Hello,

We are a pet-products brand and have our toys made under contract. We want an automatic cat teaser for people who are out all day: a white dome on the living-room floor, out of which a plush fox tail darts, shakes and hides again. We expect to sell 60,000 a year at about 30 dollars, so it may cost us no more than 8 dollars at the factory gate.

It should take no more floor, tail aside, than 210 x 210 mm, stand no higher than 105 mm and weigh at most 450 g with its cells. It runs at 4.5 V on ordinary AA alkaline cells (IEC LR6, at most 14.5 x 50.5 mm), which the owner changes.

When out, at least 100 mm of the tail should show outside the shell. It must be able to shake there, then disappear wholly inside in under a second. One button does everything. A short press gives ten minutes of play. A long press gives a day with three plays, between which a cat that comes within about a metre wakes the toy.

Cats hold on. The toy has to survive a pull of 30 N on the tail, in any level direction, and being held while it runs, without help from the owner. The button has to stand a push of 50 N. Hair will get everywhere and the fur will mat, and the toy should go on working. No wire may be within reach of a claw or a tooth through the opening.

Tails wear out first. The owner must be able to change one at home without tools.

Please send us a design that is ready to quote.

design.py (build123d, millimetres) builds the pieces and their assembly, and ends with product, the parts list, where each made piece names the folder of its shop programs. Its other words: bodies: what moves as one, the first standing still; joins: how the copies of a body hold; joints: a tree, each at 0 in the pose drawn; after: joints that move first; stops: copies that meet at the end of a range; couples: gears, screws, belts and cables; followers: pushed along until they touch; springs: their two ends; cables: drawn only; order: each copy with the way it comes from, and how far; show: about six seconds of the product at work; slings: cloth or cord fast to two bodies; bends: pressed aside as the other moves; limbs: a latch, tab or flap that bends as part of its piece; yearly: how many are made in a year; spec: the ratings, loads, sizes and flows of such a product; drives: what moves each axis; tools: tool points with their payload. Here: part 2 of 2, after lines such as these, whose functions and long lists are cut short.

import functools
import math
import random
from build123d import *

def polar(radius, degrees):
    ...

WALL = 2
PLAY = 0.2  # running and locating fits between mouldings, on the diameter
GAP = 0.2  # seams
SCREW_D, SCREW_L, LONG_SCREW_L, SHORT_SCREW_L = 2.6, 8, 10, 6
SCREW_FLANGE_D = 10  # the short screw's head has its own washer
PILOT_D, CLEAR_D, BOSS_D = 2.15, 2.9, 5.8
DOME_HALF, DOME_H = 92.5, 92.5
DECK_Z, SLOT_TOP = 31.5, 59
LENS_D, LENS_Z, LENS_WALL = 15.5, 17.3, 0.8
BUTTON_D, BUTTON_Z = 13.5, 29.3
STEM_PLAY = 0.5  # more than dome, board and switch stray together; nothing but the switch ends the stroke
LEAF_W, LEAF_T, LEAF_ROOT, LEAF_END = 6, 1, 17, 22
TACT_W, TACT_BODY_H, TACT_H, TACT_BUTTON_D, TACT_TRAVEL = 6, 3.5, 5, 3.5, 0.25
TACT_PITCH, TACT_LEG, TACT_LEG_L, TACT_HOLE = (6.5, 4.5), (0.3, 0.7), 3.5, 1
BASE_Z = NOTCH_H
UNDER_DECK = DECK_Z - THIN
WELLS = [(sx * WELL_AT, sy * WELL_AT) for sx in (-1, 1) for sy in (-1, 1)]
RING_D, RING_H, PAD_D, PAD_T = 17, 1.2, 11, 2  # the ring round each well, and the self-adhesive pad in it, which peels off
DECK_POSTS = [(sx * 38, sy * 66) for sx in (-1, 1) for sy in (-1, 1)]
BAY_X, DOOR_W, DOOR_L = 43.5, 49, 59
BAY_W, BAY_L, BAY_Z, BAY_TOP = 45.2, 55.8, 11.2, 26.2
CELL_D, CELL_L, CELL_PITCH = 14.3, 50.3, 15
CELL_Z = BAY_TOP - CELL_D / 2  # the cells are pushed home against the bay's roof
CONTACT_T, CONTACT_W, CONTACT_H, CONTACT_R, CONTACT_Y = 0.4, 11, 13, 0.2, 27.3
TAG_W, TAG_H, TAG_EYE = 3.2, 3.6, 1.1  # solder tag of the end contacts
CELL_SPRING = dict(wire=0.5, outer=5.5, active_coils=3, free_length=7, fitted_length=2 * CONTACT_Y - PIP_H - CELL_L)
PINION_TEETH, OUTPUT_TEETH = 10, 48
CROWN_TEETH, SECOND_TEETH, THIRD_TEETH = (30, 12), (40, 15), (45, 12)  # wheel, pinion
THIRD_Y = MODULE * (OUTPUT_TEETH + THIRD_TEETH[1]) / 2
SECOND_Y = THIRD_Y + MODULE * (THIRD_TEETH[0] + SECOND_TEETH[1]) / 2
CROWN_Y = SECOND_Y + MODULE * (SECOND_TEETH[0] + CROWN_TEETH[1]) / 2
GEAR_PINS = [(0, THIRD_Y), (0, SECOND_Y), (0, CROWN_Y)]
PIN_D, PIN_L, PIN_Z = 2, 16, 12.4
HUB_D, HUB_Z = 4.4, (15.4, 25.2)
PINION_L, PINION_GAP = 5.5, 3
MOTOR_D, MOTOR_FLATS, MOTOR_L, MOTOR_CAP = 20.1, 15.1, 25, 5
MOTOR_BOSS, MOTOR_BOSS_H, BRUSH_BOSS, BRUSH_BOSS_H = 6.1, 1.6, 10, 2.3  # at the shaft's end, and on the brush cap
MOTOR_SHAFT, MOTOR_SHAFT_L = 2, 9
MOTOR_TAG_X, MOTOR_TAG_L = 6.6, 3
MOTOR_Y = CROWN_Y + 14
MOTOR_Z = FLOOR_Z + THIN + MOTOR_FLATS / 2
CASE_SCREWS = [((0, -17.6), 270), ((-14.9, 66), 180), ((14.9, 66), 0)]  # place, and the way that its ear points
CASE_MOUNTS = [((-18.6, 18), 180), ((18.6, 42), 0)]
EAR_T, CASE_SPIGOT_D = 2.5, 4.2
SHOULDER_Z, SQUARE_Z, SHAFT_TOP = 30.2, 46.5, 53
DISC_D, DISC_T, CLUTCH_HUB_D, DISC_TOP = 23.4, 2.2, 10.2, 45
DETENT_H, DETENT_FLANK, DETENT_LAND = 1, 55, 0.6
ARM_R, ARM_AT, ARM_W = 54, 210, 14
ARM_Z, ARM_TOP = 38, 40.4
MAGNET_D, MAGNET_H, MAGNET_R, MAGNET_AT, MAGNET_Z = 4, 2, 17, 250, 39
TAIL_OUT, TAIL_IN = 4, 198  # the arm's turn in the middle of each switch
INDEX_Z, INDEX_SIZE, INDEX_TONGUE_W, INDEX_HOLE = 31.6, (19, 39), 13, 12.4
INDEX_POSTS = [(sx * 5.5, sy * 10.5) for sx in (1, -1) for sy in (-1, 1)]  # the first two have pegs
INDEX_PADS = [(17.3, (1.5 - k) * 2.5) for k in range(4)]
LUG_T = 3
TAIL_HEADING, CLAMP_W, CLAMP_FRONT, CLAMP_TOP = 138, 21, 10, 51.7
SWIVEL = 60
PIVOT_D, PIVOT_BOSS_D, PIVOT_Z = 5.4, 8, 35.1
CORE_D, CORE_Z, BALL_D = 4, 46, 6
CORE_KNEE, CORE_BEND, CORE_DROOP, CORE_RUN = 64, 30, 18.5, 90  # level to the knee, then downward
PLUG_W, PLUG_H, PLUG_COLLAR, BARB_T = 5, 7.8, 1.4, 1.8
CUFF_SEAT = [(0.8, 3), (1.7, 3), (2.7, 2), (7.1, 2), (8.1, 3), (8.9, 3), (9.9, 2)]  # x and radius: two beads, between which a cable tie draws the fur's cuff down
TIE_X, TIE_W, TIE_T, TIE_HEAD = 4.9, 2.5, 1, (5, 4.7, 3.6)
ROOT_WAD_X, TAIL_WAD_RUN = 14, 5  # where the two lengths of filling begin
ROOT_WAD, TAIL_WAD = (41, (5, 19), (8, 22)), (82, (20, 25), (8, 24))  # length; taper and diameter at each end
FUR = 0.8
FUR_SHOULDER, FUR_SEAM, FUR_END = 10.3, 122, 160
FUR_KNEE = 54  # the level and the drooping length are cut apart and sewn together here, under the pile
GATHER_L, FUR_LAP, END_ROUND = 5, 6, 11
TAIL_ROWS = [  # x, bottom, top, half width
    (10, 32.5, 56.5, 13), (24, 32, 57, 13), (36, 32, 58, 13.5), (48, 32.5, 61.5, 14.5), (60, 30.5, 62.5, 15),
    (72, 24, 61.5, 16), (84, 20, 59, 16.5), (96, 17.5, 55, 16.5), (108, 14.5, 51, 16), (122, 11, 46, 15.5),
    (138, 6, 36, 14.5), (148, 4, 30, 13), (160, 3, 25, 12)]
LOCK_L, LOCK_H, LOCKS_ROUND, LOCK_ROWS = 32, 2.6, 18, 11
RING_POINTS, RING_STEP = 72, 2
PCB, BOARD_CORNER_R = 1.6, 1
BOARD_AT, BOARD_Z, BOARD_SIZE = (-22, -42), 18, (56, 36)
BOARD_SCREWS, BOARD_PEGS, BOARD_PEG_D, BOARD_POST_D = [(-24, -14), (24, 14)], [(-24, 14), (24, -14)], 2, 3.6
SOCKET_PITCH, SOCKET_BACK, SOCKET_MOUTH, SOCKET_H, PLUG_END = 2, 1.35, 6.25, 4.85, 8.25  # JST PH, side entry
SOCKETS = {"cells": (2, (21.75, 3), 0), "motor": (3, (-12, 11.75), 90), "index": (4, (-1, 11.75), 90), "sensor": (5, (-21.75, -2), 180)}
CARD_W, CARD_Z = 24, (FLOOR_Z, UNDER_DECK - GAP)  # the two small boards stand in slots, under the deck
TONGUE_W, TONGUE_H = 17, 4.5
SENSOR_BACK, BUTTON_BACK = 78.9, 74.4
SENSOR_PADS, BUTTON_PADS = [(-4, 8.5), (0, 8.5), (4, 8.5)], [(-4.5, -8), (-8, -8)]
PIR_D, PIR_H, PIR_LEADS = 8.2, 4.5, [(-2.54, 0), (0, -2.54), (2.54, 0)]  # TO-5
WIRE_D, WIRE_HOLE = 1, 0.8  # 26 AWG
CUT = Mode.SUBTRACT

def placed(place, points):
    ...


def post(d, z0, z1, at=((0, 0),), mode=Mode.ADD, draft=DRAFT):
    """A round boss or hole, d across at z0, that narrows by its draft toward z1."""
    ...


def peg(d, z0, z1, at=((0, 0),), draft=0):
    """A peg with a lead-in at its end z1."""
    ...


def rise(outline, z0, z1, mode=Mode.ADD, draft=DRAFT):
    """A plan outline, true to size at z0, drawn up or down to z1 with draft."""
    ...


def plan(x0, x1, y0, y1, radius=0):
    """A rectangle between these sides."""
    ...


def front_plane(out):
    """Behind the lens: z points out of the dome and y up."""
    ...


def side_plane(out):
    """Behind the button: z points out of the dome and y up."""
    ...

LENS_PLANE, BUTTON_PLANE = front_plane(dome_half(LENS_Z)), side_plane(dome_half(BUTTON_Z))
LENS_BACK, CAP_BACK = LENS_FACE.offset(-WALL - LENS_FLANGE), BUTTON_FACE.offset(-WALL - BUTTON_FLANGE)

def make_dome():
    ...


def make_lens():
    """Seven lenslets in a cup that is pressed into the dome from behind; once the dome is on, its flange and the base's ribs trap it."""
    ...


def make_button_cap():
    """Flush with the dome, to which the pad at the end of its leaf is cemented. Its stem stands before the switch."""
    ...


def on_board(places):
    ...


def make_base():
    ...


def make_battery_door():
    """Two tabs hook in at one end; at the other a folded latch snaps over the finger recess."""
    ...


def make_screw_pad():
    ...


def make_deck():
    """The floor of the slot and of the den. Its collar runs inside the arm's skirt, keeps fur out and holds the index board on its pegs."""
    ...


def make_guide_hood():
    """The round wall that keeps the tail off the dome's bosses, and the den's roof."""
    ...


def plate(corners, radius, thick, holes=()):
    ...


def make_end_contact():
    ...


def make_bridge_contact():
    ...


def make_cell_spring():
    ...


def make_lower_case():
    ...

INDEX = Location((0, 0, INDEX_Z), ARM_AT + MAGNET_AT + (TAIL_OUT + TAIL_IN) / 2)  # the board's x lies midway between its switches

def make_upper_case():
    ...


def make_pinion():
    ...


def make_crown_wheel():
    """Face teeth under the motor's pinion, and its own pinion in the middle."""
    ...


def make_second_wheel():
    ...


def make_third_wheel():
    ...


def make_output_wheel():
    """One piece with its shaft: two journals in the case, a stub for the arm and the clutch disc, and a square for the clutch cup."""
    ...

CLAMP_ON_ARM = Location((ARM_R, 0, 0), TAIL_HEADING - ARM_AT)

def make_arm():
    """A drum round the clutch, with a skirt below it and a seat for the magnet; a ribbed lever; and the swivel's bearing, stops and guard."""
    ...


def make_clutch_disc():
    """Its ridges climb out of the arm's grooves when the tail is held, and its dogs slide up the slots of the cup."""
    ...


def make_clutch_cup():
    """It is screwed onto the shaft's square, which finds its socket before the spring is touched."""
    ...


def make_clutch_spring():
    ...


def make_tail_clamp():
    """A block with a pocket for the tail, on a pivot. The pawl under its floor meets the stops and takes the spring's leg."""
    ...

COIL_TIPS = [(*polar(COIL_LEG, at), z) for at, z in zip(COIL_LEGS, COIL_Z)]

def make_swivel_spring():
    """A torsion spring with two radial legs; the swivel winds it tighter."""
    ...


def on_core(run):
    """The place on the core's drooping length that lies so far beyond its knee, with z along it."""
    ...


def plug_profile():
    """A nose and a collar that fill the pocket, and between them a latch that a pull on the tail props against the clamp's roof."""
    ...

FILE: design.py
def make_tail_core():
    """A springy rod with a plug and two beads at its root, and a ball at its end."""
    start = CUFF_SEAT[-1][0]
    with BuildPart() as core:
        with BuildLine():
            FilletPolyline((start, 0, CORE_Z), (CORE_KNEE, 0, CORE_Z), on_core(CORE_RUN).origin, radius=CORE_BEND)
        with BuildSketch(Plane.YZ.offset(start)):
            with Locations((0, CORE_Z)):
                Circle(CORE_D / 2)
        sweep()
        with Locations(on_core(CORE_RUN)):
            Sphere(BALL_D / 2)
        with BuildSketch(Plane.XY.offset(CORE_Z)):
            Polygon((0, 0), (start, 0), *CUFF_SEAT[::-1], (0, PLUG_W / 2 - GAP), align=None)
        revolve(axis=Axis((0, 0, CORE_Z), (1, 0, 0)))
        extrude(Plane.XZ.shift_origin((0, 0, CORE_Z)) * plug_profile(), PLUG_W / 2, both=True)
    return core.part


def wad(length, near, far):
    """Loose fibre round the core; it tapers at both ends, and gives way at the sill."""
    hole = CORE_D / 2 + 0.02
    with BuildPart() as fibre:
        with BuildSketch(Plane.XZ) as profile:
            Polygon((hole, 0), (hole + 1.5, 0), (near[1] / 2, near[0]), (far[1] / 2, length - far[0]), (hole + 1.5, length), (hole, length), align=None)
            fillet(profile.vertices().sort_by(Axis.X)[-2:], 8)
        revolve(axis=Axis.Z)
    return fibre.part


def make_root_wad():
    return wad(*ROOT_WAD)


def make_tail_wad():
    return wad(*TAIL_WAD)


@functools.cache
def locks():
    """Start, angle, size and twist of each lock, in staggered rows, combed toward the tip."""
    comb, step = random.Random(3), 360 / LOCKS_ROUND
    return [(row * FUR_END / LOCK_ROWS + comb.uniform(-12, 0), (k + row / 2 + comb.uniform(-0.3, 0.3)) * step, comb.uniform(0.6, 1), comb.uniform(-0.5, 0.5))
            for row in range(LOCK_ROWS) for k in range(LOCKS_ROUND)]


def pile(x, angle):
    """How far the locks stand above the tail's mean outline."""
    high = 0
    for start, at, size, twist in locks():
        along = (x - start) / LOCK_L
        if 0 < along < 1:
            aside = ((angle - at - twist * (x - start) + 180) % 360 - 180) * LOCKS_ROUND / 360 / (0.8 - 0.3 * along)
            if abs(aside) < 1:
                high = max(high, size * min(along / 0.75, (1 - along) / 0.25) * math.cos(aside * math.pi / 2) ** 2)
    return LOCK_H * (high - 0.35)


def tail_row(x):
    """Bottom, top and half width of the tail's mean outline."""
    a, b = next(((a, b) for a, b in zip(TAIL_ROWS, TAIL_ROWS[1:]) if x <= b[0]), TAIL_ROWS[-2:])
    return [p + (q - p) * (x - a[0]) / (b[0] - a[0]) for p, q in zip(a[1:], b[1:])]


def cuff_point(x, radius, angle, inset):
    """A point of the cuff where the core has this radius, with angle from its underside."""
    down, across = polar(radius + 0.04 + FUR - inset, angle)
    return Vector(x, across, CORE_Z - down)


def fur_point(x, angle, inset, tuck):
    """A point of the fur. It swells from the cuff to a round shoulder against the clamp, and its end is rounded."""
    bottom, top, half = tail_row(x)
    gather, rounding = max(1 - (x - FUR_SHOULDER) / GATHER_L, 0), max(1 - (FUR_END - x) / END_ROUND, 0)
    full = math.sqrt(1 - (0.94 * rounding) ** 2)
    lift = pile(x, angle) * full ** 8 * min(x / CORE_KNEE, 1) - tuck - inset
    down, across = polar(1, angle)
    free = Vector(x, (half * full + lift) * across, (bottom + top) / 2 - ((top - bottom) / 2 * full + lift) * down)
    cuff = cuff_point(x, CORE_D / 2, angle, inset)
    return cuff + (free - cuff) * math.sqrt(max(1 - gather ** 2, 0)) + Vector(inset * (gather - rounding), 0, 0)


def ring(point):
    """A closed curve round the tail, through point(angle), from the seam and back to it."""
    points = [point(k * 360 / RING_POINTS) for k in range(RING_POINTS)]
    return Wire([Edge.make_spline(points, periodic=True, parameters=list(range(RING_POINTS + 1)))])


def spaced(x0, x1):
    count = round((x1 - x0) / RING_STEP)
    return [x0 + (x1 - x0) * k / count for k in range(count)]


def root_body(inset=0):
    cuff = [ring(lambda angle: cuff_point(x, radius, angle, inset)) for x, radius in CUFF_SEAT]
    shoulder = [FUR_SHOULDER + GATHER_L * (1 - polar(1, angle)[0]) for angle in range(0, 90, 15)]
    stations = shoulder + spaced(FUR_SHOULDER + GATHER_L, FUR_KNEE) + [FUR_KNEE]
    return Solid.make_loft(cuff + [ring(lambda angle: fur_point(x, angle, inset, 0)) for x in stations], ruled=True)


def sleeve_body(inset=0):
    return Solid.make_loft([ring(lambda angle: fur_point(x, angle, inset, 0)) for x in spaced(FUR_KNEE, FUR_SEAM) + [FUR_SEAM]], ruled=True)


def tip_body(inset=0):
    """Its mouth is tucked into the sleeve."""
    def tuck(x):
        return (FUR + 0.4) * min(max((FUR_SEAM + FUR_LAP - x) / FUR_LAP, 0), 1)
    rounding = [FUR_END - END_ROUND * (1 - polar(1, angle)[1]) for angle in (0, 10, 20, 32, 45, 58, 70, 90)]
    stations = spaced(FUR_SEAM - FUR_LAP, FUR_END - END_ROUND) + rounding
    return Solid.make_loft([ring(lambda angle: fur_point(x, angle, inset, tuck(x))) for x in stations], ruled=True)


def fur_skin(body, open_ends):
    """The fabric between a body and its inset."""
    outer, inner = (body(inset).faces() for inset in (0, FUR))
    ends = list(zip(*(faces.filter_by(GeomType.PLANE).sort_by(Axis.X) for faces in (outer, inner))))[:open_ends]
    hems = [Face(out.outer_wire(), [within.outer_wire()]) for out, within in ends]
    return Solid(Shell([face for face in outer + inner if not any(face in end for end in ends)] + hems))


def make_fur_root():
    """A panel of plush, seamed along the belly and gathered to a shorn cuff; the seams' allowances are left out."""
    with BuildPart() as root:
        add(fur_skin(root_body, open_ends=2))
    return root.part


def make_fur_sleeve():
    """One panel, seamed along the belly."""
    with BuildPart() as sleeve:
        add(fur_skin(sleeve_body, open_ends=2))
    return sleeve.part


def make_fur_tip():
    """One panel, seamed along the belly and closed by darts."""
    with BuildPart() as tip:
        add(fur_skin(tip_body, open_ends=1))
    return tip.part


# ---------------------------------------------------------------- circuit boards

def socket_pins(ways):
    """Pin 1 first, in the socket's own coordinates."""
    return [(0, (k - (ways - 1) / 2) * SOCKET_PITCH) for k in range(ways)]


def card_corners(axis_z, tongue=False):
    """A small board about the axis of its lens or button; the button's has a tongue that rises through the deck."""
    bottom, top = (z - axis_z for z in CARD_Z)
    side = [(CARD_W / 2, bottom), (CARD_W / 2, top)] + [(TONGUE_W / 2, top), (TONGUE_W / 2, top + TONGUE_H)] * tongue
    return side + [(-x, y) for x, y in side[::-1]]


MAIN_CORNERS = [(sx * BOARD_SIZE[0] / 2, sy * BOARD_SIZE[1] / 2) for sx, sy in ((1, -1), (1, 1), (-1, 1), (-1, -1))]
SENSOR_CORNERS, BUTTON_CORNERS = card_corners(LENS_Z), card_corners(BUTTON_Z, tongue=True)
BUTTON_PINS = [(sx * TACT_PITCH[0] / 2, sy * TACT_PITCH[1] / 2) for sy in (-1, 1) for sx in (-1, 1)]
INDEX_SIDE = [(-INDEX_SIZE[0] / 2, -INDEX_SIZE[1] / 2), (INDEX_SIZE[0] / 2, -INDEX_SIZE[1] / 2), (INDEX_SIZE[0] / 2, -INDEX_TONGUE_W / 2), (INDEX_SIZE[1] / 2, -INDEX_TONGUE_W / 2)]
INDEX_CORNERS = INDEX_SIDE + [(x, -y) for x, y in INDEX_SIDE[::-1]]
HALL_SWITCHES = [polar(MAGNET_R, side * (TAIL_IN - TAIL_OUT) / 2) for side in (-1, 1)]  # tail out, tail in


def board_pins(name):
    """Where a socket's pins stand on the main board."""
    ways, at, turn = SOCKETS[name]
    return placed(Location(at, turn), socket_pins(ways))


def make_main_board():
    pins = [pin for name in SOCKETS for pin in board_pins(name)]
    return plate(MAIN_CORNERS, BOARD_CORNER_R, PCB, [(CLEAR_D, BOARD_SCREWS), (BOARD_PEG_D + GAP, BOARD_PEGS), (0.75, pins)])


def make_sensor_board():
    return plate(SENSOR_CORNERS, BOARD_CORNER_R, PCB, [(0.7, PIR_LEADS), (WIRE_HOLE, SENSOR_PADS)])


def make_button_board():
    return plate(BUTTON_CORNERS, BOARD_CORNER_R, PCB, [(TACT_HOLE, BUTTON_PINS), (WIRE_HOLE, BUTTON_PADS)])


def make_index_board():
    return plate(INDEX_CORNERS, BOARD_CORNER_R, PCB, [(INDEX_HOLE, [(0, 0)]), (BOARD_PEG_D + GAP, INDEX_POSTS[:2]), (WIRE_HOLE, INDEX_PADS)])


# ---------------------------------------------------------------- bought parts

PAN_HEAD = [(2.45, 0), (2.45, 1.25), (1.65, 2.15), (0, 2.15)]
WASHER_HEAD = [(SCREW_FLANGE_D / 2, 0), (SCREW_FLANGE_D / 2, 0.6), (2.45, 0.6), (2.45, 1.25), (1.65, 2.15), (0, 2.15)]


def tapping_screw(length, head=PAN_HEAD):
    with BuildPart() as screw:
        with BuildSketch(Plane.XZ):
            Polygon((0, -length), (0.25, -length), (SCREW_D / 2, 2.1 - length), (SCREW_D / 2, 0), *head, align=None)
        revolve(axis=Axis.Z)
        with Locations((0, 0, 2.15)):
            Box(2.6, 0.6, 2.4, mode=CUT)
            Box(0.6, 2.6, 2.4, mode=CUT)
    return screw.part


def make_screw():
    return tapping_screw(SCREW_L)


def make_housing_screw():
    return tapping_screw(LONG_SCREW_L)


def make_swivel_screw():
    return tapping_screw(SHORT_SCREW_L, WASHER_HEAD)


def make_magnet():
    with BuildPart() as magnet:
        post(MAGNET_D, 0, MAGNET_H, draft=0)
        chamfer(magnet.edges().filter_by(GeomType.CIRCLE), 0.15)
    return magnet.part


def make_cable_tie():
    """Drawn tight round the fur's cuff, and cut flush; the cuff's axis is y."""
    r = CORE_D / 2 + 0.04 + FUR
    with BuildPart() as tie:
        with Locations((-r - TIE_T / 2, 0, -r - TIE_HEAD[2] / 2)):
            Box(*TIE_HEAD)
        fillet(tie.edges().filter_by(Axis.Z), 1)
        fillet(tie.faces().sort_by(Axis.Z)[0].edges(), 0.3)
        with BuildSketch(Plane.XZ):
            for size, mode in ((r + TIE_T, Mode.ADD), (r, CUT)):
                Circle(size, mode=mode)
                Rectangle(size, size, align=(Align.MAX, Align.MAX), mode=mode)
        extrude(amount=TIE_W / 2, both=True)
    return tie.part


def make_gear_pin():
    with BuildPart() as pin:
        post(PIN_D, 0, PIN_L, draft=0)
        chamfer(pin.edges().filter_by(GeomType.CIRCLE), 0.2)
    return pin.part


def make_cell():
    with BuildPart() as cell:
        post(CELL_D, 0, CELL_L - 1.2, draft=0)
        chamfer(cell.edges().filter_by(GeomType.CIRCLE), 0.45)
        post(5.1, CELL_L - 1.2, CELL_L, draft=0)
    return cell.part


def make_motor():
    with BuildPart() as motor:
        for less, z0, z1 in ((0, 0, MOTOR_CAP - MOTOR_L), (1, MOTOR_CAP - MOTOR_L, -MOTOR_L)):
            with BuildSketch() as can:
                Circle((MOTOR_D - less) / 2)
                Rectangle(MOTOR_D, MOTOR_FLATS - less, mode=Mode.INTERSECT)
            rise(can.sketch, z0, z1, draft=0)
        fillet(motor.faces().sort_by(Axis.Z)[-1].edges(), 0.9)
        post(MOTOR_BOSS, 0, MOTOR_BOSS_H, draft=0)
        post(BRUSH_BOSS, -MOTOR_L, -MOTOR_L - BRUSH_BOSS_H, draft=0)
        post(MOTOR_SHAFT + 0.04, MOTOR_BOSS_H, -2.6, mode=CUT, draft=0)
        for x in (-MOTOR_TAG_X, MOTOR_TAG_X):
            rise(plan(x - 0.2, x + 0.2, -1, 1), -MOTOR_L, -MOTOR_L - MOTOR_TAG_L, draft=0)
    return motor.part


def make_motor_shaft():
    with BuildPart() as shaft:
        peg(MOTOR_SHAFT, -2.5, MOTOR_SHAFT_L)
    return shaft.part


def make_tactile_switch():
    with BuildPart() as body:
        rise(plan(-TACT_W / 2, TACT_W / 2, -TACT_W / 2, TACT_W / 2), 0, TACT_BODY_H, draft=0)
        post(TACT_BUTTON_D + PLAY, TACT_BODY_H, TACT_BODY_H - 1.3, mode=CUT, draft=0)
        with Locations(*[(x, y, 1.3) for x, y in BUTTON_PINS]):
            Box(*TACT_LEG, TACT_LEG_L + 1.3, align=(Align.CENTER, Align.CENTER, Align.MAX))
        with Locations(*[(0, y, 1.3) for _, y in BUTTON_PINS[::2]]):
            Box(TACT_PITCH[0], *TACT_LEG[::-1], align=(Align.CENTER, Align.CENTER, Align.MAX))
    return body.part


def make_switch_button():
    with BuildPart() as button:
        peg(TACT_BUTTON_D, TACT_BODY_H - 0.8, TACT_H)
    return button.part


def make_motion_sensor():
    with BuildPart() as can:
        post(PIR_D + 1, 0, 0.5, draft=0)
        peg(PIR_D, 0, PIR_H)
        rise(plan(-2, 2, -1.5, 1.5), PIR_H, PIR_H - 0.2, CUT, 0)  # its window
        post(0.45, 0, -3, PIR_LEADS, draft=0)
    return can.part


def plug_nose(ways, tight=0):
    """What enters a socket, with the key on top."""
    half = ways * SOCKET_PITCH / 2 + 0.35 + tight / 2
    with BuildPart() as nose:
        rise(plan(SOCKET_MOUTH - 5, SOCKET_MOUTH, -half, half), 0.6, SOCKET_H - 0.6, draft=0)
        rise(plan(SOCKET_MOUTH - 4, SOCKET_MOUTH, -0.6, 0.6), 0.6, SOCKET_H, draft=0)
    return nose.part


def socket(ways):
    half = ways * SOCKET_PITCH / 2 + 0.95
    with BuildPart() as shell:
        rise(plan(-SOCKET_BACK, SOCKET_MOUTH, -half, half), 0, SOCKET_H, draft=0)
        add(plug_nose(ways), mode=CUT)
        post(0.55, 0, -3.4, socket_pins(ways), draft=0)
    return shell.part


def plug(ways):
    half = ways * SOCKET_PITCH / 2 + 0.9
    with BuildPart() as shell:
        add(plug_nose(ways, tight=0.04))
        rise(plan(SOCKET_MOUTH, PLUG_END, -half, half), 0.2, SOCKET_H - 0.2, draft=0)
    return shell.part


def make_socket():
    return socket(SOCKETS["cells"][0])


def make_plug():
    return plug(SOCKETS["cells"][0])


def make_motor_socket():
    return socket(SOCKETS["motor"][0])


def make_motor_plug():
    return plug(SOCKETS["motor"][0])


def make_index_socket():
    return socket(SOCKETS["index"][0])


def make_index_plug():
    return plug(SOCKETS["index"][0])


def make_sensor_socket():
    return socket(SOCKETS["sensor"][0])


def make_sensor_plug():
    return plug(SOCKETS["sensor"][0])


# ---------------------------------------------------------------- places

ARM = Rot(0, 0, ARM_AT)
TAIL = ARM * CLAMP_ON_ARM
MOTOR = Pos(0, MOTOR_Y, MOTOR_Z) * Rot(90, 0, 0)
BOARD = Pos(*BOARD_AT, BOARD_Z)
SOCKET_AT = {name: BOARD * Pos(*at, PCB) * Rot(0, 0, turn) for name, (_, at, turn) in SOCKETS.items()}
SENSOR_CARD, BUTTON_CARD = front_plane(SENSOR_BACK).location, side_plane(BUTTON_BACK).location
SWITCH = BUTTON_CARD * Pos(0, 0, PCB)
BAY_ENDS = [Pos(BAY_X, 0, CELL_Z) * Rot(0, 0, turn) * Pos(0, CONTACT_Y, 0) * Rot(90, 0, 0) for turn in (0, 180)]  # z points into the bay
MINUS_ENDS = [BAY_ENDS[0] * Pos(-CELL_PITCH, 0, 0), BAY_ENDS[1], BAY_ENDS[0] * Pos(CELL_PITCH, 0, 0)]
HEAD_DOWN = Rot(180, 0, 0)
SCREWS = [*[Pos(*at, MOTOR_Z + EAR_T) for at, _ in CASE_SCREWS], *[Pos(*at, MOTOR_Z) for at, _ in CASE_MOUNTS],
          *[Pos(*at, BOARD_Z + PCB) for at in on_board(BOARD_SCREWS)], *[Pos(*at, DECK_Z + LUG_T) for at in DECK_POSTS],
          Pos(0, 0, SHAFT_TOP + WALL)]

if __name__ == "__main__":
    screw, housing_screw, pad, pin, cell, cell_spring = make_screw(), make_housing_screw(), make_screw_pad(), make_gear_pin(), make_cell(), make_cell_spring()
    end_contact, bridge_contact = make_end_contact(), make_bridge_contact()
    assembly = Compound(children=[
        Location() * make_base(),  # Base-1
        Location() * make_dome(),  # Dome-1
        LENS_PLANE.location * make_lens(),  # Lens-1
        BUTTON_PLANE.location * make_button_cap(),  # Button cap-1
        Location() * make_deck(),  # Deck-1
        Location() * make_guide_hood(),  # Guide hood-1
        Pos(BAY_X, 0, 0) * make_battery_door(),  # Battery door-1
        *[Pos(*at, BASE_Z - RING_H) * pad for at in WELLS],  # Screw pad
        *[end * Pos(-CELL_PITCH, 0, -CONTACT_T) * end_contact for end in BAY_ENDS],  # End contact
        *[end * Pos(CELL_PITCH / 2, 0, -CONTACT_T) * bridge_contact for end in BAY_ENDS],  # Bridge contact
        *[end * cell_spring for end in MINUS_ENDS],  # Cell spring
        *[end * Pos(0, 0, CELL_SPRING["fitted_length"]) * cell for end in MINUS_ENDS],  # Cell
        Location() * make_lower_case(),  # Lower case-1
        Location() * make_upper_case(),  # Upper case-1
        MOTOR * make_motor(),  # Motor-1
        MOTOR * make_motor_shaft(),  # Motor shaft-1
        MOTOR * Pos(0, 0, PINION_GAP) * make_pinion(),  # Pinion-1
        *[Pos(*at, PIN_Z) * pin for at in GEAR_PINS],  # Gear pin
        Pos(0, CROWN_Y, 0) * make_crown_wheel(),  # Crown wheel-1
        Pos(0, SECOND_Y, 0) * make_second_wheel(),  # Second wheel-1
        Pos(0, THIRD_Y, 0) * make_third_wheel(),  # Third wheel-1
        Location() * make_output_wheel(),  # Output wheel-1
        INDEX * make_index_board(),  # Index board-1
        ARM * make_arm(),  # Arm-1
        ARM * Pos(*polar(MAGNET_R, MAGNET_AT), MAGNET_Z) * make_magnet(),  # Magnet-1
        Location() * make_clutch_disc(),  # Clutch disc-1
        Pos(0, 0, ARM_TOP + DISC_T) * make_clutch_spring(),  # Clutch spring-1
        Location() * make_clutch_cup(),  # Clutch cup-1
        TAIL * make_tail_clamp(),  # Tail clamp-1
        TAIL * make_swivel_spring(),  # Swivel spring-1
        TAIL * Pos(0, 0, PIVOT_Z - PLAY) * HEAD_DOWN * make_swivel_screw(),  # Swivel screw-1
        TAIL * make_tail_core(),  # Tail core-1
        TAIL * Pos(ROOT_WAD_X, 0, CORE_Z) * Rot(0, 90, 0) * make_root_wad(),  # Root wad-1
        TAIL * on_core(TAIL_WAD_RUN).location * make_tail_wad(),  # Tail wad-1
        TAIL * make_fur_root(),  # Fur root-1
        TAIL * make_fur_sleeve(),  # Fur sleeve-1
        TAIL * make_fur_tip(),  # Fur tip-1
        TAIL * Pos(TIE_X, 0, CORE_Z) * Rot(0, 0, 90) * Rot(0, 45, 0) * make_cable_tie(),  # Cable tie-1
        BOARD * make_main_board(),  # Main board-1
        SOCKET_AT["cells"] * make_socket(),  # Socket-1
        SOCKET_AT["cells"] * make_plug(),  # Plug-1
        SOCKET_AT["motor"] * make_motor_socket(),  # Motor socket-1
        SOCKET_AT["motor"] * make_motor_plug(),  # Motor plug-1
        SOCKET_AT["index"] * make_index_socket(),  # Index socket-1
        SOCKET_AT["index"] * make_index_plug(),  # Index plug-1
        SOCKET_AT["sensor"] * make_sensor_socket(),  # Sensor socket-1
        SOCKET_AT["sensor"] * make_sensor_plug(),  # Sensor plug-1
        SENSOR_CARD * make_sensor_board(),  # Sensor board-1
        SENSOR_CARD * Pos(0, 0, PCB) * make_motion_sensor(),  # Motion sensor-1
        BUTTON_CARD * make_button_board(),  # Button board-1
        SWITCH * make_tactile_switch(),  # Tactile switch-1
        SWITCH * make_switch_button(),  # Switch button-1
        *[place * screw for place in SCREWS],  # Screw
        *[Pos(*at, UNDER_DECK - WALL) * HEAD_DOWN * housing_screw for at in WELLS],  # Housing screw
    ])


# ---------------------------------------------------------------- product

def made(name, material, finish, **more):
    return {name: {"folder": name.lower().replace(" ", "_"), "material": material, "finish": finish, **more}}


def bought(name, sold_as, material, finish, grams, **more):
    return {name: {"bought": sold_as, "material": material, "finish": finish, "grams": grams, **more}}


def connector(key):
    ways, (socket_name, plug_name) = SOCKETS[key][0], CONNECTORS[key]
    return {**bought(socket_name, f"JST PH connector socket S{ways}B-PH-K, {ways} way, 2 A", "pa6", "#efe9d6 plastic", 0.05 * (ways + 1)),
            **bought(plug_name, f"JST PH connector plug PHR-{ways}, {ways} way, 2 A", "pa6", "white plastic", 0.04 * (ways + 1))}


def copies(name, *numbers):
    return [f"{name}-{k}" for k in numbers]


def spot(place, *point):
    return list((place * Pos(*point)).position)


def way(place, *direction):
    return list((place * Pos(*direction)).position - place.position)


def hinge(name, on, moves, at, axis=(0, 0, 1), **more):
    return {"name": name, "type": "hinge", "on": on, "moves": moves, "at": list(at), "axis": list(axis), **more}


def slide(name, on, moves, at, axis, travel):
    return {"name": name, "type": "slide", "on": on, "moves": moves, "at": list(at), "axis": list(axis), "range": [0, travel]}


def put(names, side=None, travel=30, **more):
    step = {"put": [names] if isinstance(names, str) else names, **more}
    return {**step, "from": list(side), "travel": travel} if side else step


def wire(colour, socket_name, pin, *route):
    """One core from its terminal, along the route of (point, direction), into its way of a plug."""
    place, (_, y) = SOCKET_AT[socket_name], socket_pins(SOCKETS[socket_name][0])[pin - 1]
    end = spot(place, PLUG_END, y, SOCKET_H / 2), way(place, -1, 0, 0)
    return {"d": WIRE_D, "finish": f"{colour} plastic", "through": [["frame", list(at), list(along)] for at, along in (*route, end)]}


def over_plug(pin, out, up):
    """A point beyond the back of the sensor's plug, and above one of its ways."""
    return spot(SOCKET_AT["sensor"], PLUG_END + out, socket_pins(SOCKETS["sensor"][0])[pin - 1][1], SOCKET_H / 2 + up)


UP, DOWN = (0, 0, 1), (0, 0, -1)
EAST, WEST, NORTH, SOUTH = (1, 0, 0), (-1, 0, 0), (0, 1, 0), (0, -1, 0)
WHITE = "#f4f1ec plastic"
MOTOR_NAME = "small brushed DC motor 130, 6 V, 12500 rpm"
SWITCH_NAME = "tactile switch 6 x 6 x 5, through-hole, 1.6 N"
CONNECTORS = {"cells": ("Socket", "Plug"), "motor": ("Motor socket", "Motor plug"), "index": ("Index socket", "Index plug"), "sensor": ("Sensor socket", "Sensor plug")}
WIRE_Z, TAG_Z, MOTOR_BACK = BOARD_Z + PCB + SOCKET_H / 2, BAY_TOP + TAG_H - TAG_W / 2 + 0.3, MOTOR_Y + MOTOR_L + MOTOR_TAG_L - 0.6
LEAF_AT = CAP_BACK.offset(LEAF_T / 2).intersect(Axis((LEAF_ROOT, 0, 0), UP))
PRESS = round(math.degrees((STEM_PLAY + TACT_TRAVEL) / LEAF_ROOT / CAP_BACK.z_dir.Z), 2)  # the leaf's turn at the click
CURL_X, CURL_TILT = 58, 22  # the curl's axis leans, so that the drooping tip rises onto the deck as it bends
CURL = TAIL * Pos(CURL_X, 0, CORE_Z) * Rot(-CURL_TILT, 0, 0)


def tail_pose(*angles):
    return dict(zip(("tail drive", "swivel", "curl"), angles))


# To 20 degrees the spring keeps the clamp on its stop, and the tail swings with the arm: that is the shake.
SHAKE = [tail_pose(-15, 0, 0), tail_pose(18, 0, 0)]
HIDING = [tail_pose(*angles) for angles in (
    (18, 0, 0), (26, 9, 36), (34, 12, 66), (42, 24, 66), (55, 36, 54), (70, 48, 54), (100, 51, 54), (130, 60, 54), (160, 60, 72), (190, 42, 102))]

product = {
    "name": "Automatic cat teaser",
    "yearly": 60000,
    "pieces": {
        **made("Base", "ABS", WHITE), **made("Dome", "ABS", WHITE), **made("Button cap", "ABS", WHITE),
        **made("Deck", "ABS", WHITE), **made("Guide hood", "ABS", WHITE), **made("Battery door", "ABS", WHITE),
        **made("Lens", "HDPE", "#a9aba8 plastic"),
        **made("Screw pad", "rubber", "black rubber"),
        **made("End contact", "brass C260", "nickel"), **made("Bridge contact", "brass C260", "nickel"),
        **made("Cell spring", "spring steel", "nickel"),
        **made("Lower case", "ABS", "#e8b923 plastic"), **made("Upper case", "ABS", "#e8b923 plastic"),
        **made("Pinion", "acetal (POM)", "white plastic"), **made("Crown wheel", "PA6", "#e9e2cc plastic"),
        **made("Second wheel", "acetal (POM)", "white plastic"), **made("Third wheel", "PA6", "#e9e2cc plastic"),
        **made("Output wheel", "acetal (POM)", "white plastic"),
        **made("Arm", "ABS", WHITE), **made("Clutch disc", "acetal (POM)", "white plastic"), **made("Clutch cup", "PA6", "#e9e2cc plastic"),
        **made("Clutch spring", "stainless steel 304", "stainless steel"), **made("Swivel spring", "stainless steel 304", "stainless steel"),
        **made("Tail clamp", "ABS", WHITE), **made("Tail core", "TPU", "#d9c9a8 plastic"),
        **made("Fur root", "fabric", "#a9680f fabric"), **made("Fur sleeve", "fabric", "#a9680f fabric"), **made("Fur tip", "fabric", "#eee4d2 fabric"),
        **made("Main board", "FR4", "green"), **made("Sensor board", "FR4", "green"), **made("Button board", "FR4", "green"), **made("Index board", "FR4", "green"),
        "Screw": {"bought": "TAPPING 2.6x8"}, "Housing screw": {"bought": "TAPPING 2.6x10"},
        "Gear pin": {"bought": "ISO2338 2x16"}, "Cell": {"bought": "CELL AA"}, "Magnet": {"bought": "MAGNET 4x2"},
        **bought("Swivel screw", "washer-head tapping screw for plastics 2.6 x 6, head 10", "steel", "zinc steel", 0.7,
                 threads=[{"male": True, "d": SCREW_D, "pitch": -0.9, "from": [0, 0, 0], "to": [0, 0, -SHORT_SCREW_L]}]),
        **bought("Motor", MOTOR_NAME, "steel", "zinc steel", 16.6), **bought("Motor shaft", MOTOR_NAME, "steel", "steel", 0.27),
        **bought("Tactile switch", SWITCH_NAME, "pa6", "black plastic", 0.25), **bought("Switch button", SWITCH_NAME, "pom", "grey plastic", 0.034),
        **bought("Root wad", "polyester fibre filling", "felt", "white felt", 0.4), **bought("Tail wad", "polyester fibre filling for toys", "felt", "white felt", 0.8),
        **bought("Cable tie", "cable tie 2.5 x 100, nylon, 80 N", "pa66", "natural white nylon", 0.15, flexible=True),
        **bought("Motion sensor", "PIR motion sensor AS312, TO-5, 3.3 V", "steel", "nickel", 0.8),
        **connector("cells"), **connector("motor"), **connector("index"), **connector("sensor"),
    },
    "bodies": {
        "frame": [],
        "output": ["Output wheel-1", "Clutch spring-1", "Clutch cup-1", "Screw-12"],
        "disc": ["Clutch disc-1"],
        "arm": ["Arm-1", "Magnet-1", "Swivel spring-1"],
        "tail root": ["Tail clamp-1", "Swivel screw-1", "Tail core-1", "Root wad-1", "Tail wad-1", "Fur root-1", "Fur sleeve-1", "Fur tip-1", "Cable tie-1"],
        "third": ["Third wheel-1"], "second": ["Second wheel-1"], "crown": ["Crown wheel-1"], "rotor": ["Motor shaft-1", "Pinion-1"],
        "switch": ["Switch button-1"],
    },

    "joins": [
        ["Lens-1", "Dome-1", "press"], ["Button cap-1", "Dome-1", "glue"], ["Battery door-1", "Base-1", "snap"],
        *[[name, "Base-1", "glue"] for name in copies("Screw pad", 1, 2, 3, 4)],
        *[[name, "Base-1", "press"] for name in copies("End contact", 1, 2) + copies("Bridge contact", 1, 2)],
        ["Cell spring-1", "End contact-1", "solder"], ["Cell spring-2", "Bridge contact-2", "solder"], ["Cell spring-3", "Bridge contact-1", "solder"],
        ["Pinion-1", "Motor shaft-1", "press"], ["Magnet-1", "Arm-1", "glue"],
        ["Tail core-1", "Tail clamp-1", "snap"], ["Root wad-1", "Tail core-1", "glue"], ["Tail wad-1", "Tail core-1", "glue"],
        ["Fur root-1", "Tail core-1", "glue"], ["Cable tie-1", "Fur root-1", "tie"], ["Fur tip-1", "Tail wad-1", "glue"],
        ["Fur sleeve-1", "Fur root-1", "sew"], ["Fur tip-1", "Fur sleeve-1", "sew"],
        *[[f"{socket_name}-1", "Main board-1", "solder"] for socket_name, _ in CONNECTORS.values()],
        # The plugs are held by their contacts and by small detents
        *[[f"{plug_name}-1", f"{socket_name}-1", "press"] for socket_name, plug_name in CONNECTORS.values()],
        ["Motion sensor-1", "Sensor board-1", "solder"], ["Tactile switch-1", "Button board-1", "solder"],
    ],
    "joints": [
        # The shaft has no stop. The controller reverses it at each edge of the first Hall switch, -12 and 20, to shake the tail, and brakes it
        # at the edge of the second, 182, to hide it; it runs on by about 8. If the current rises or no edge comes, it backs off and seeks one.
        hinge("tail drive", "frame", "output", (0, 0, HUB_Z[1])),
        hinge("clutch", "output", "arm", (0, 0, ARM_Z), holds_by=["Clutch disc-1", "Arm-1"], after=HIDING[-1]),
        slide("clutch lift", "output", "disc", (0, 0, ARM_TOP + DISC_T), UP, DETENT_H),
        hinge("swivel", "arm", "tail root", spot(TAIL, 0, 0, ARM_TOP), DOWN, range=[0, SWIVEL], after={"tail drive": 35, "curl": 81}),
        hinge("third wheel", "frame", "third", (0, THIRD_Y, MOTOR_Z)),
        hinge("second wheel", "frame", "second", (0, SECOND_Y, MOTOR_Z)),
        hinge("crown wheel", "frame", "crown", (0, CROWN_Y, MOTOR_Z)),
        hinge("motor", "frame", "rotor", spot(MOTOR, 0, 0, 0), NORTH),
        slide("switch", "frame", "switch", spot(SWITCH, 0, 0, TACT_H), NORTH, TACT_TRAVEL),
    ],
    "limbs": [
        {"name": "button", "of": "Button cap-1", "box": [[-BUTTON_D, -BUTTON_D, -BUTTON_D], [LEAF_ROOT - GAP, BUTTON_D, BUTTON_D]],
         "at": spot(BUTTON_PLANE.location, *LEAF_AT), "axis": way(BUTTON_PLANE.location, *-CAP_BACK.y_dir), "range": [0, PRESS]},
        # The core bends all along its length and any way
        {"name": "curl", "of": "Tail core-1", "box": [[CURL_X, -BALL_D, 0], [FUR_END, BALL_D, CLAMP_TOP]], "with": ["Tail wad-1", "Fur sleeve-1", "Fur tip-1"],
         "at": spot(CURL, 0, -CORE_D / 2, 0), "axis": way(CURL, *DOWN), "range": [0, HIDING[-1]["curl"]], "after": {"tail drive": 30, "swivel": 3}},
    ],
    "stops": [{"joint": "swivel", "at": at, "between": ["Tail clamp-1", "Arm-1"]} for at in (0, SWIVEL)],
    "couples": [
        {"follows": "third wheel", "drive": "tail drive", "ratio": -OUTPUT_TEETH / THIRD_TEETH[1], "between": ["Third wheel-1", "Output wheel-1"]},
        {"follows": "second wheel", "drive": "third wheel", "ratio": -THIRD_TEETH[0] / SECOND_TEETH[1], "between": ["Second wheel-1", "Third wheel-1"]},
        {"follows": "crown wheel", "drive": "second wheel", "ratio": -SECOND_TEETH[0] / CROWN_TEETH[1], "between": ["Crown wheel-1", "Second wheel-1"]},
        {"follows": "motor", "drive": "crown wheel", "ratio": CROWN_TEETH[0] / PINION_TEETH, "between": ["Pinion-1", "Crown wheel-1"]},
    ],
    "followers": [
        {"joint": "clutch lift", "between": ["Clutch disc-1", "Arm-1"], "toward": -1},
        {"joint": "switch", "between": ["Switch button-1", "button"], "toward": -1},
    ],
    "springs": [
        {"copy": "Clutch spring-1", "from": ["disc", [0, 0, ARM_TOP + DISC_T]], "to": ["output", [0, 0, SHAFT_TOP]]},
        {"copy": "Swivel spring-1", "from": ["arm", spot(TAIL, *COIL_TIPS[0])], "to": ["tail root", spot(TAIL, *COIL_TIPS[1])]},
        *[{"copy": name, "from": ["frame", spot(end, 0, 0, 0)], "to": ["frame", spot(end, 0, 0, CELL_SPRING["fitted_length"])]}
          for name, end in zip(copies("Cell spring", 1, 2, 3), MINUS_ENDS)],
    ],
    # The sleeve is sewn to root and tip, and bends with the core inside it
    "slings": [["Fur sleeve-1", "tail root", "curl"]],
    "bends": [[soft, wall] for soft in ("Fur root-1", "Fur sleeve-1", "Fur tip-1", "Root wad-1", "Tail wad-1", "Tail core-1", "curl")
              for wall in ("Dome-1", "Deck-1", "Guide hood-1", "Arm-1")],
    # At 4.5 V the motor gives 0.5 mN m at its best and 2.7 stalled; 1:120 at 65%. The clutch slips at 0.08 N m.
    # Drawing the tail in takes 0.02 to 0.035 N m, and up to 0.06 with a matted fur; its own spring helps it out again.
    "drives": [{"joint": "tail drive", "by": ["Motor-1", "Motor shaft-1"], "rated": 0.04, "peak": 0.2, "speed": 380, "brake": False}],
    "tools": [{"on": "Tail clamp-1", "at": spot(TAIL, CLAMP_FRONT, 0, CORE_Z), "payload_kg": 0.02}],  # it carries only the tail
    # Rail VM: three AA cells, 4.5 V, 0.6 A at stall, through a resettable fuse and a polarity guard. It feeds the H-bridge (4 A, with brake),
    # whose current the controller reads on a shunt: over 0.3 A for a quarter of a second, it cuts the motor.
    # Rail 3V3: regulator on VM, 15 mA. It feeds controller, beeper and motion sensor, and through a MOSFET the Hall switches.
    # Motor: H-bridge, Motor plug-1. Hall switches: two controller inputs, Index plug-1. Motion sensor: controller input, Sensor plug-1.
    # Button: controller input, Sensor plug-1; a short press switches the H-bridge off. Cells: Plug-1. No wire crosses a joint.
    "cables": [
        wire("red", "cells", 1, ((BAY_X + CELL_PITCH, -CONTACT_Y - CONTACT_T, TAG_Z), SOUTH), ((BAY_X, -40, 24), WEST), ((19, -40, WIRE_Z), WEST)),
        wire("black", "cells", 2, ((BAY_X - CELL_PITCH, CONTACT_Y, TAG_Z), SOUTH), ((BAY_X - CELL_PITCH, -DOOR_L / 2, TAG_Z), SOUTH), ((19, -38, 24), WEST)),
        wire("orange", "motor", 1, ((-MOTOR_TAG_X, MOTOR_BACK, MOTOR_Z), WEST), ((-27, 66, WIRE_Z), SOUTH), ((-27, 30, WIRE_Z), SOUTH)),
        wire("blue", "motor", 3, ((MOTOR_TAG_X, MOTOR_BACK, MOTOR_Z + 1), UP), ((0, MOTOR_BACK + 0.4, 27), WEST), ((-29, 66, WIRE_Z + 1), SOUTH), ((-29, 30, WIRE_Z), SOUTH)),
        *[wire(colour, "index", pin, (spot(INDEX, *at, 0), DOWN)) for pin, colour, at in zip((1, 2, 3, 4), ("red", "yellow", "white", "black"), INDEX_PADS)],
        *[wire(colour, "sensor", pin, (spot(SENSOR_CARD, *at, 0), EAST), ((-62.6 - 1.7 * pin, -22, WIRE_Z + 1), (0.2, -1, 0)))
          for pin, colour, at in zip((1, 2, 3), ("red", "white", "black"), SENSOR_PADS)],
        *[wire(colour, "sensor", pin, (spot(BUTTON_CARD, *at, 0), NORTH), ((-24, -53 - 1.5 * pin, 27), (-1, 0.5, 0)), (over_plug(pin, 0, 6.4), WEST), (over_plug(pin, 3.2, 3.2), DOWN))
          for pin, colour, at in zip((4, 5), ("green", "black"), BUTTON_PADS)],
    ],
    "order": [
        put("Base-1"),
        {"group": "minus end", "steps": [put("End contact-1"), put("Cell spring-1", SOUTH, 10)]},
        {"group": "latch-end bridge", "steps": [put("Bridge contact-1"), put("Cell spring-3", SOUTH, 10)]},
        {"group": "tab-end bridge", "steps": [put("Bridge contact-2"), put("Cell spring-2", NORTH, 10)]},
        put("@minus end", DOWN), put("@latch-end bridge", DOWN), put("@tab-end bridge", DOWN), put("End contact-2", DOWN),
        {"group": "motor", "steps": [put(["Motor-1", "Motor shaft-1"]), put("Pinion-1", SOUTH, 12)]},
        {"group": "gearbox", "steps": [
            put("Lower case-1"), put(copies("Gear pin", 1, 2, 3), UP, 20), put(["Crown wheel-1", "Third wheel-1"], UP, 20),
            put(["Second wheel-1", "Output wheel-1"], UP, 20), put("@motor", UP, 20), put("Upper case-1", UP, 40), put(copies("Screw", 1, 2, 3), UP, 20)]},
        put("@gearbox", UP), put(copies("Screw", 4, 5), UP),
        {"group": "main board", "steps": [put("Main board-1"), put([f"{socket_name}-1" for socket_name, _ in CONNECTORS.values()], UP, 10)]},
        {"group": "sensor", "steps": [put("Sensor board-1"), put("Motion sensor-1", WEST, 10)]},
        {"group": "button", "steps": [put("Button board-1"), put(["Tactile switch-1", "Switch button-1"], SOUTH, 10)]},
        put("@main board", UP), put(copies("Screw", 6, 7), UP), put("@sensor", UP), put("@button", UP), put("Index board-1", UP),
        *[put(f"{plug_name}-1", path=[way(SOCKET_AT[key], 6, 0, 0), [0, 0, 40]]) for key, (_, plug_name) in CONNECTORS.items()],
        {"group": "arm", "steps": [put("Arm-1"), put("Magnet-1", UP, 25), put("Tail clamp-1", UP, 25), put("Swivel spring-1", DOWN, 10), put("Swivel screw-1", DOWN, 15)]},
        put("Deck-1", UP), put("@arm", UP, 40), put("Clutch disc-1", UP), put("Clutch spring-1", UP), put("Clutch cup-1", UP), put("Screw-12", UP, 15),
        put("Guide hood-1", UP, 40), put(copies("Screw", 8, 9, 10, 11), UP),
        {"group": "dome", "steps": [put("Dome-1"), put("Lens-1", path=[[15, 0, 0], [0, 0, -40]]), put("Button cap-1", path=[[0, 15, 0], [0, 0, -50]])]},
        put("@dome", UP, 70), put(copies("Housing screw", 1, 2, 3, 4), DOWN, 35), put(copies("Screw pad", 1, 2, 3, 4), DOWN, 15),
        {"group": "tail", "steps": [
            put("Tail core-1"), put("Root wad-1", along="Tail core-1"), put("Tail wad-1", way(TAIL * on_core(0).location, 0, 0, 1), 90),
            put("Fur root-1", along="Tail core-1"), put("Fur sleeve-1", way(TAIL * on_core(0).location, 0, 0, 1), 110),
            put("Fur tip-1", way(TAIL * on_core(0).location, 0, 0, 1), 45), put("Cable tie-1", in_place="tied")]},
        put("@tail", way(TAIL, 1, 0, 0), 90),  # through the slot, as its owner changes it
        put(copies("Cell", 1, 2, 3), DOWN),
        put("Battery door-1", path=[[0, 3.8, -1.4], [0, 0, -30]], turn={"at": [BAY_X, 0.1 - DOOR_L / 2, BASE_Z + 0.5], "axis": [1, 0, 0], "angle": -20}),
    ],
    "show": [
        {"move": {"button": PRESS}, "seconds": 0.2}, {"move": {"button": 0}, "seconds": 0.2},
        *[{"move": pose, "seconds": 0.25} for pose in SHAKE * 2],
        *[{"move": pose, "seconds": (pose["tail drive"] - last["tail drive"]) / 100, "steady": True} for last, pose in zip(HIDING, HIDING[1:])],
        {"move": HIDING[-1], "seconds": 0.6},
        *[{"move": pose, "seconds": (last["tail drive"] - pose["tail drive"]) / 200, "steady": True} for last, pose in zip(HIDING[::-1], HIDING[-2::-1])],
        *[{"move": pose, "seconds": 0.25} for pose in SHAKE * 3 + [tail_pose(0, 0, 0)]],
    ],
    "spec": {
        "size": [None, None, DOME_H],
        "grams": 390,
        "volts": 4.5,
        "loads": [*[{"on": name, "newtons": 30, "way": way(place, 1, 0, 0)}  # a cat's pull; across the arm the clutch gives way
                    for name, place in (("Tail clamp-1", ARM), ("Tail core-1", TAIL))],
                  {"on": "Button cap-1", "newtons": 50, "way": list(NORTH)}],
    },
}
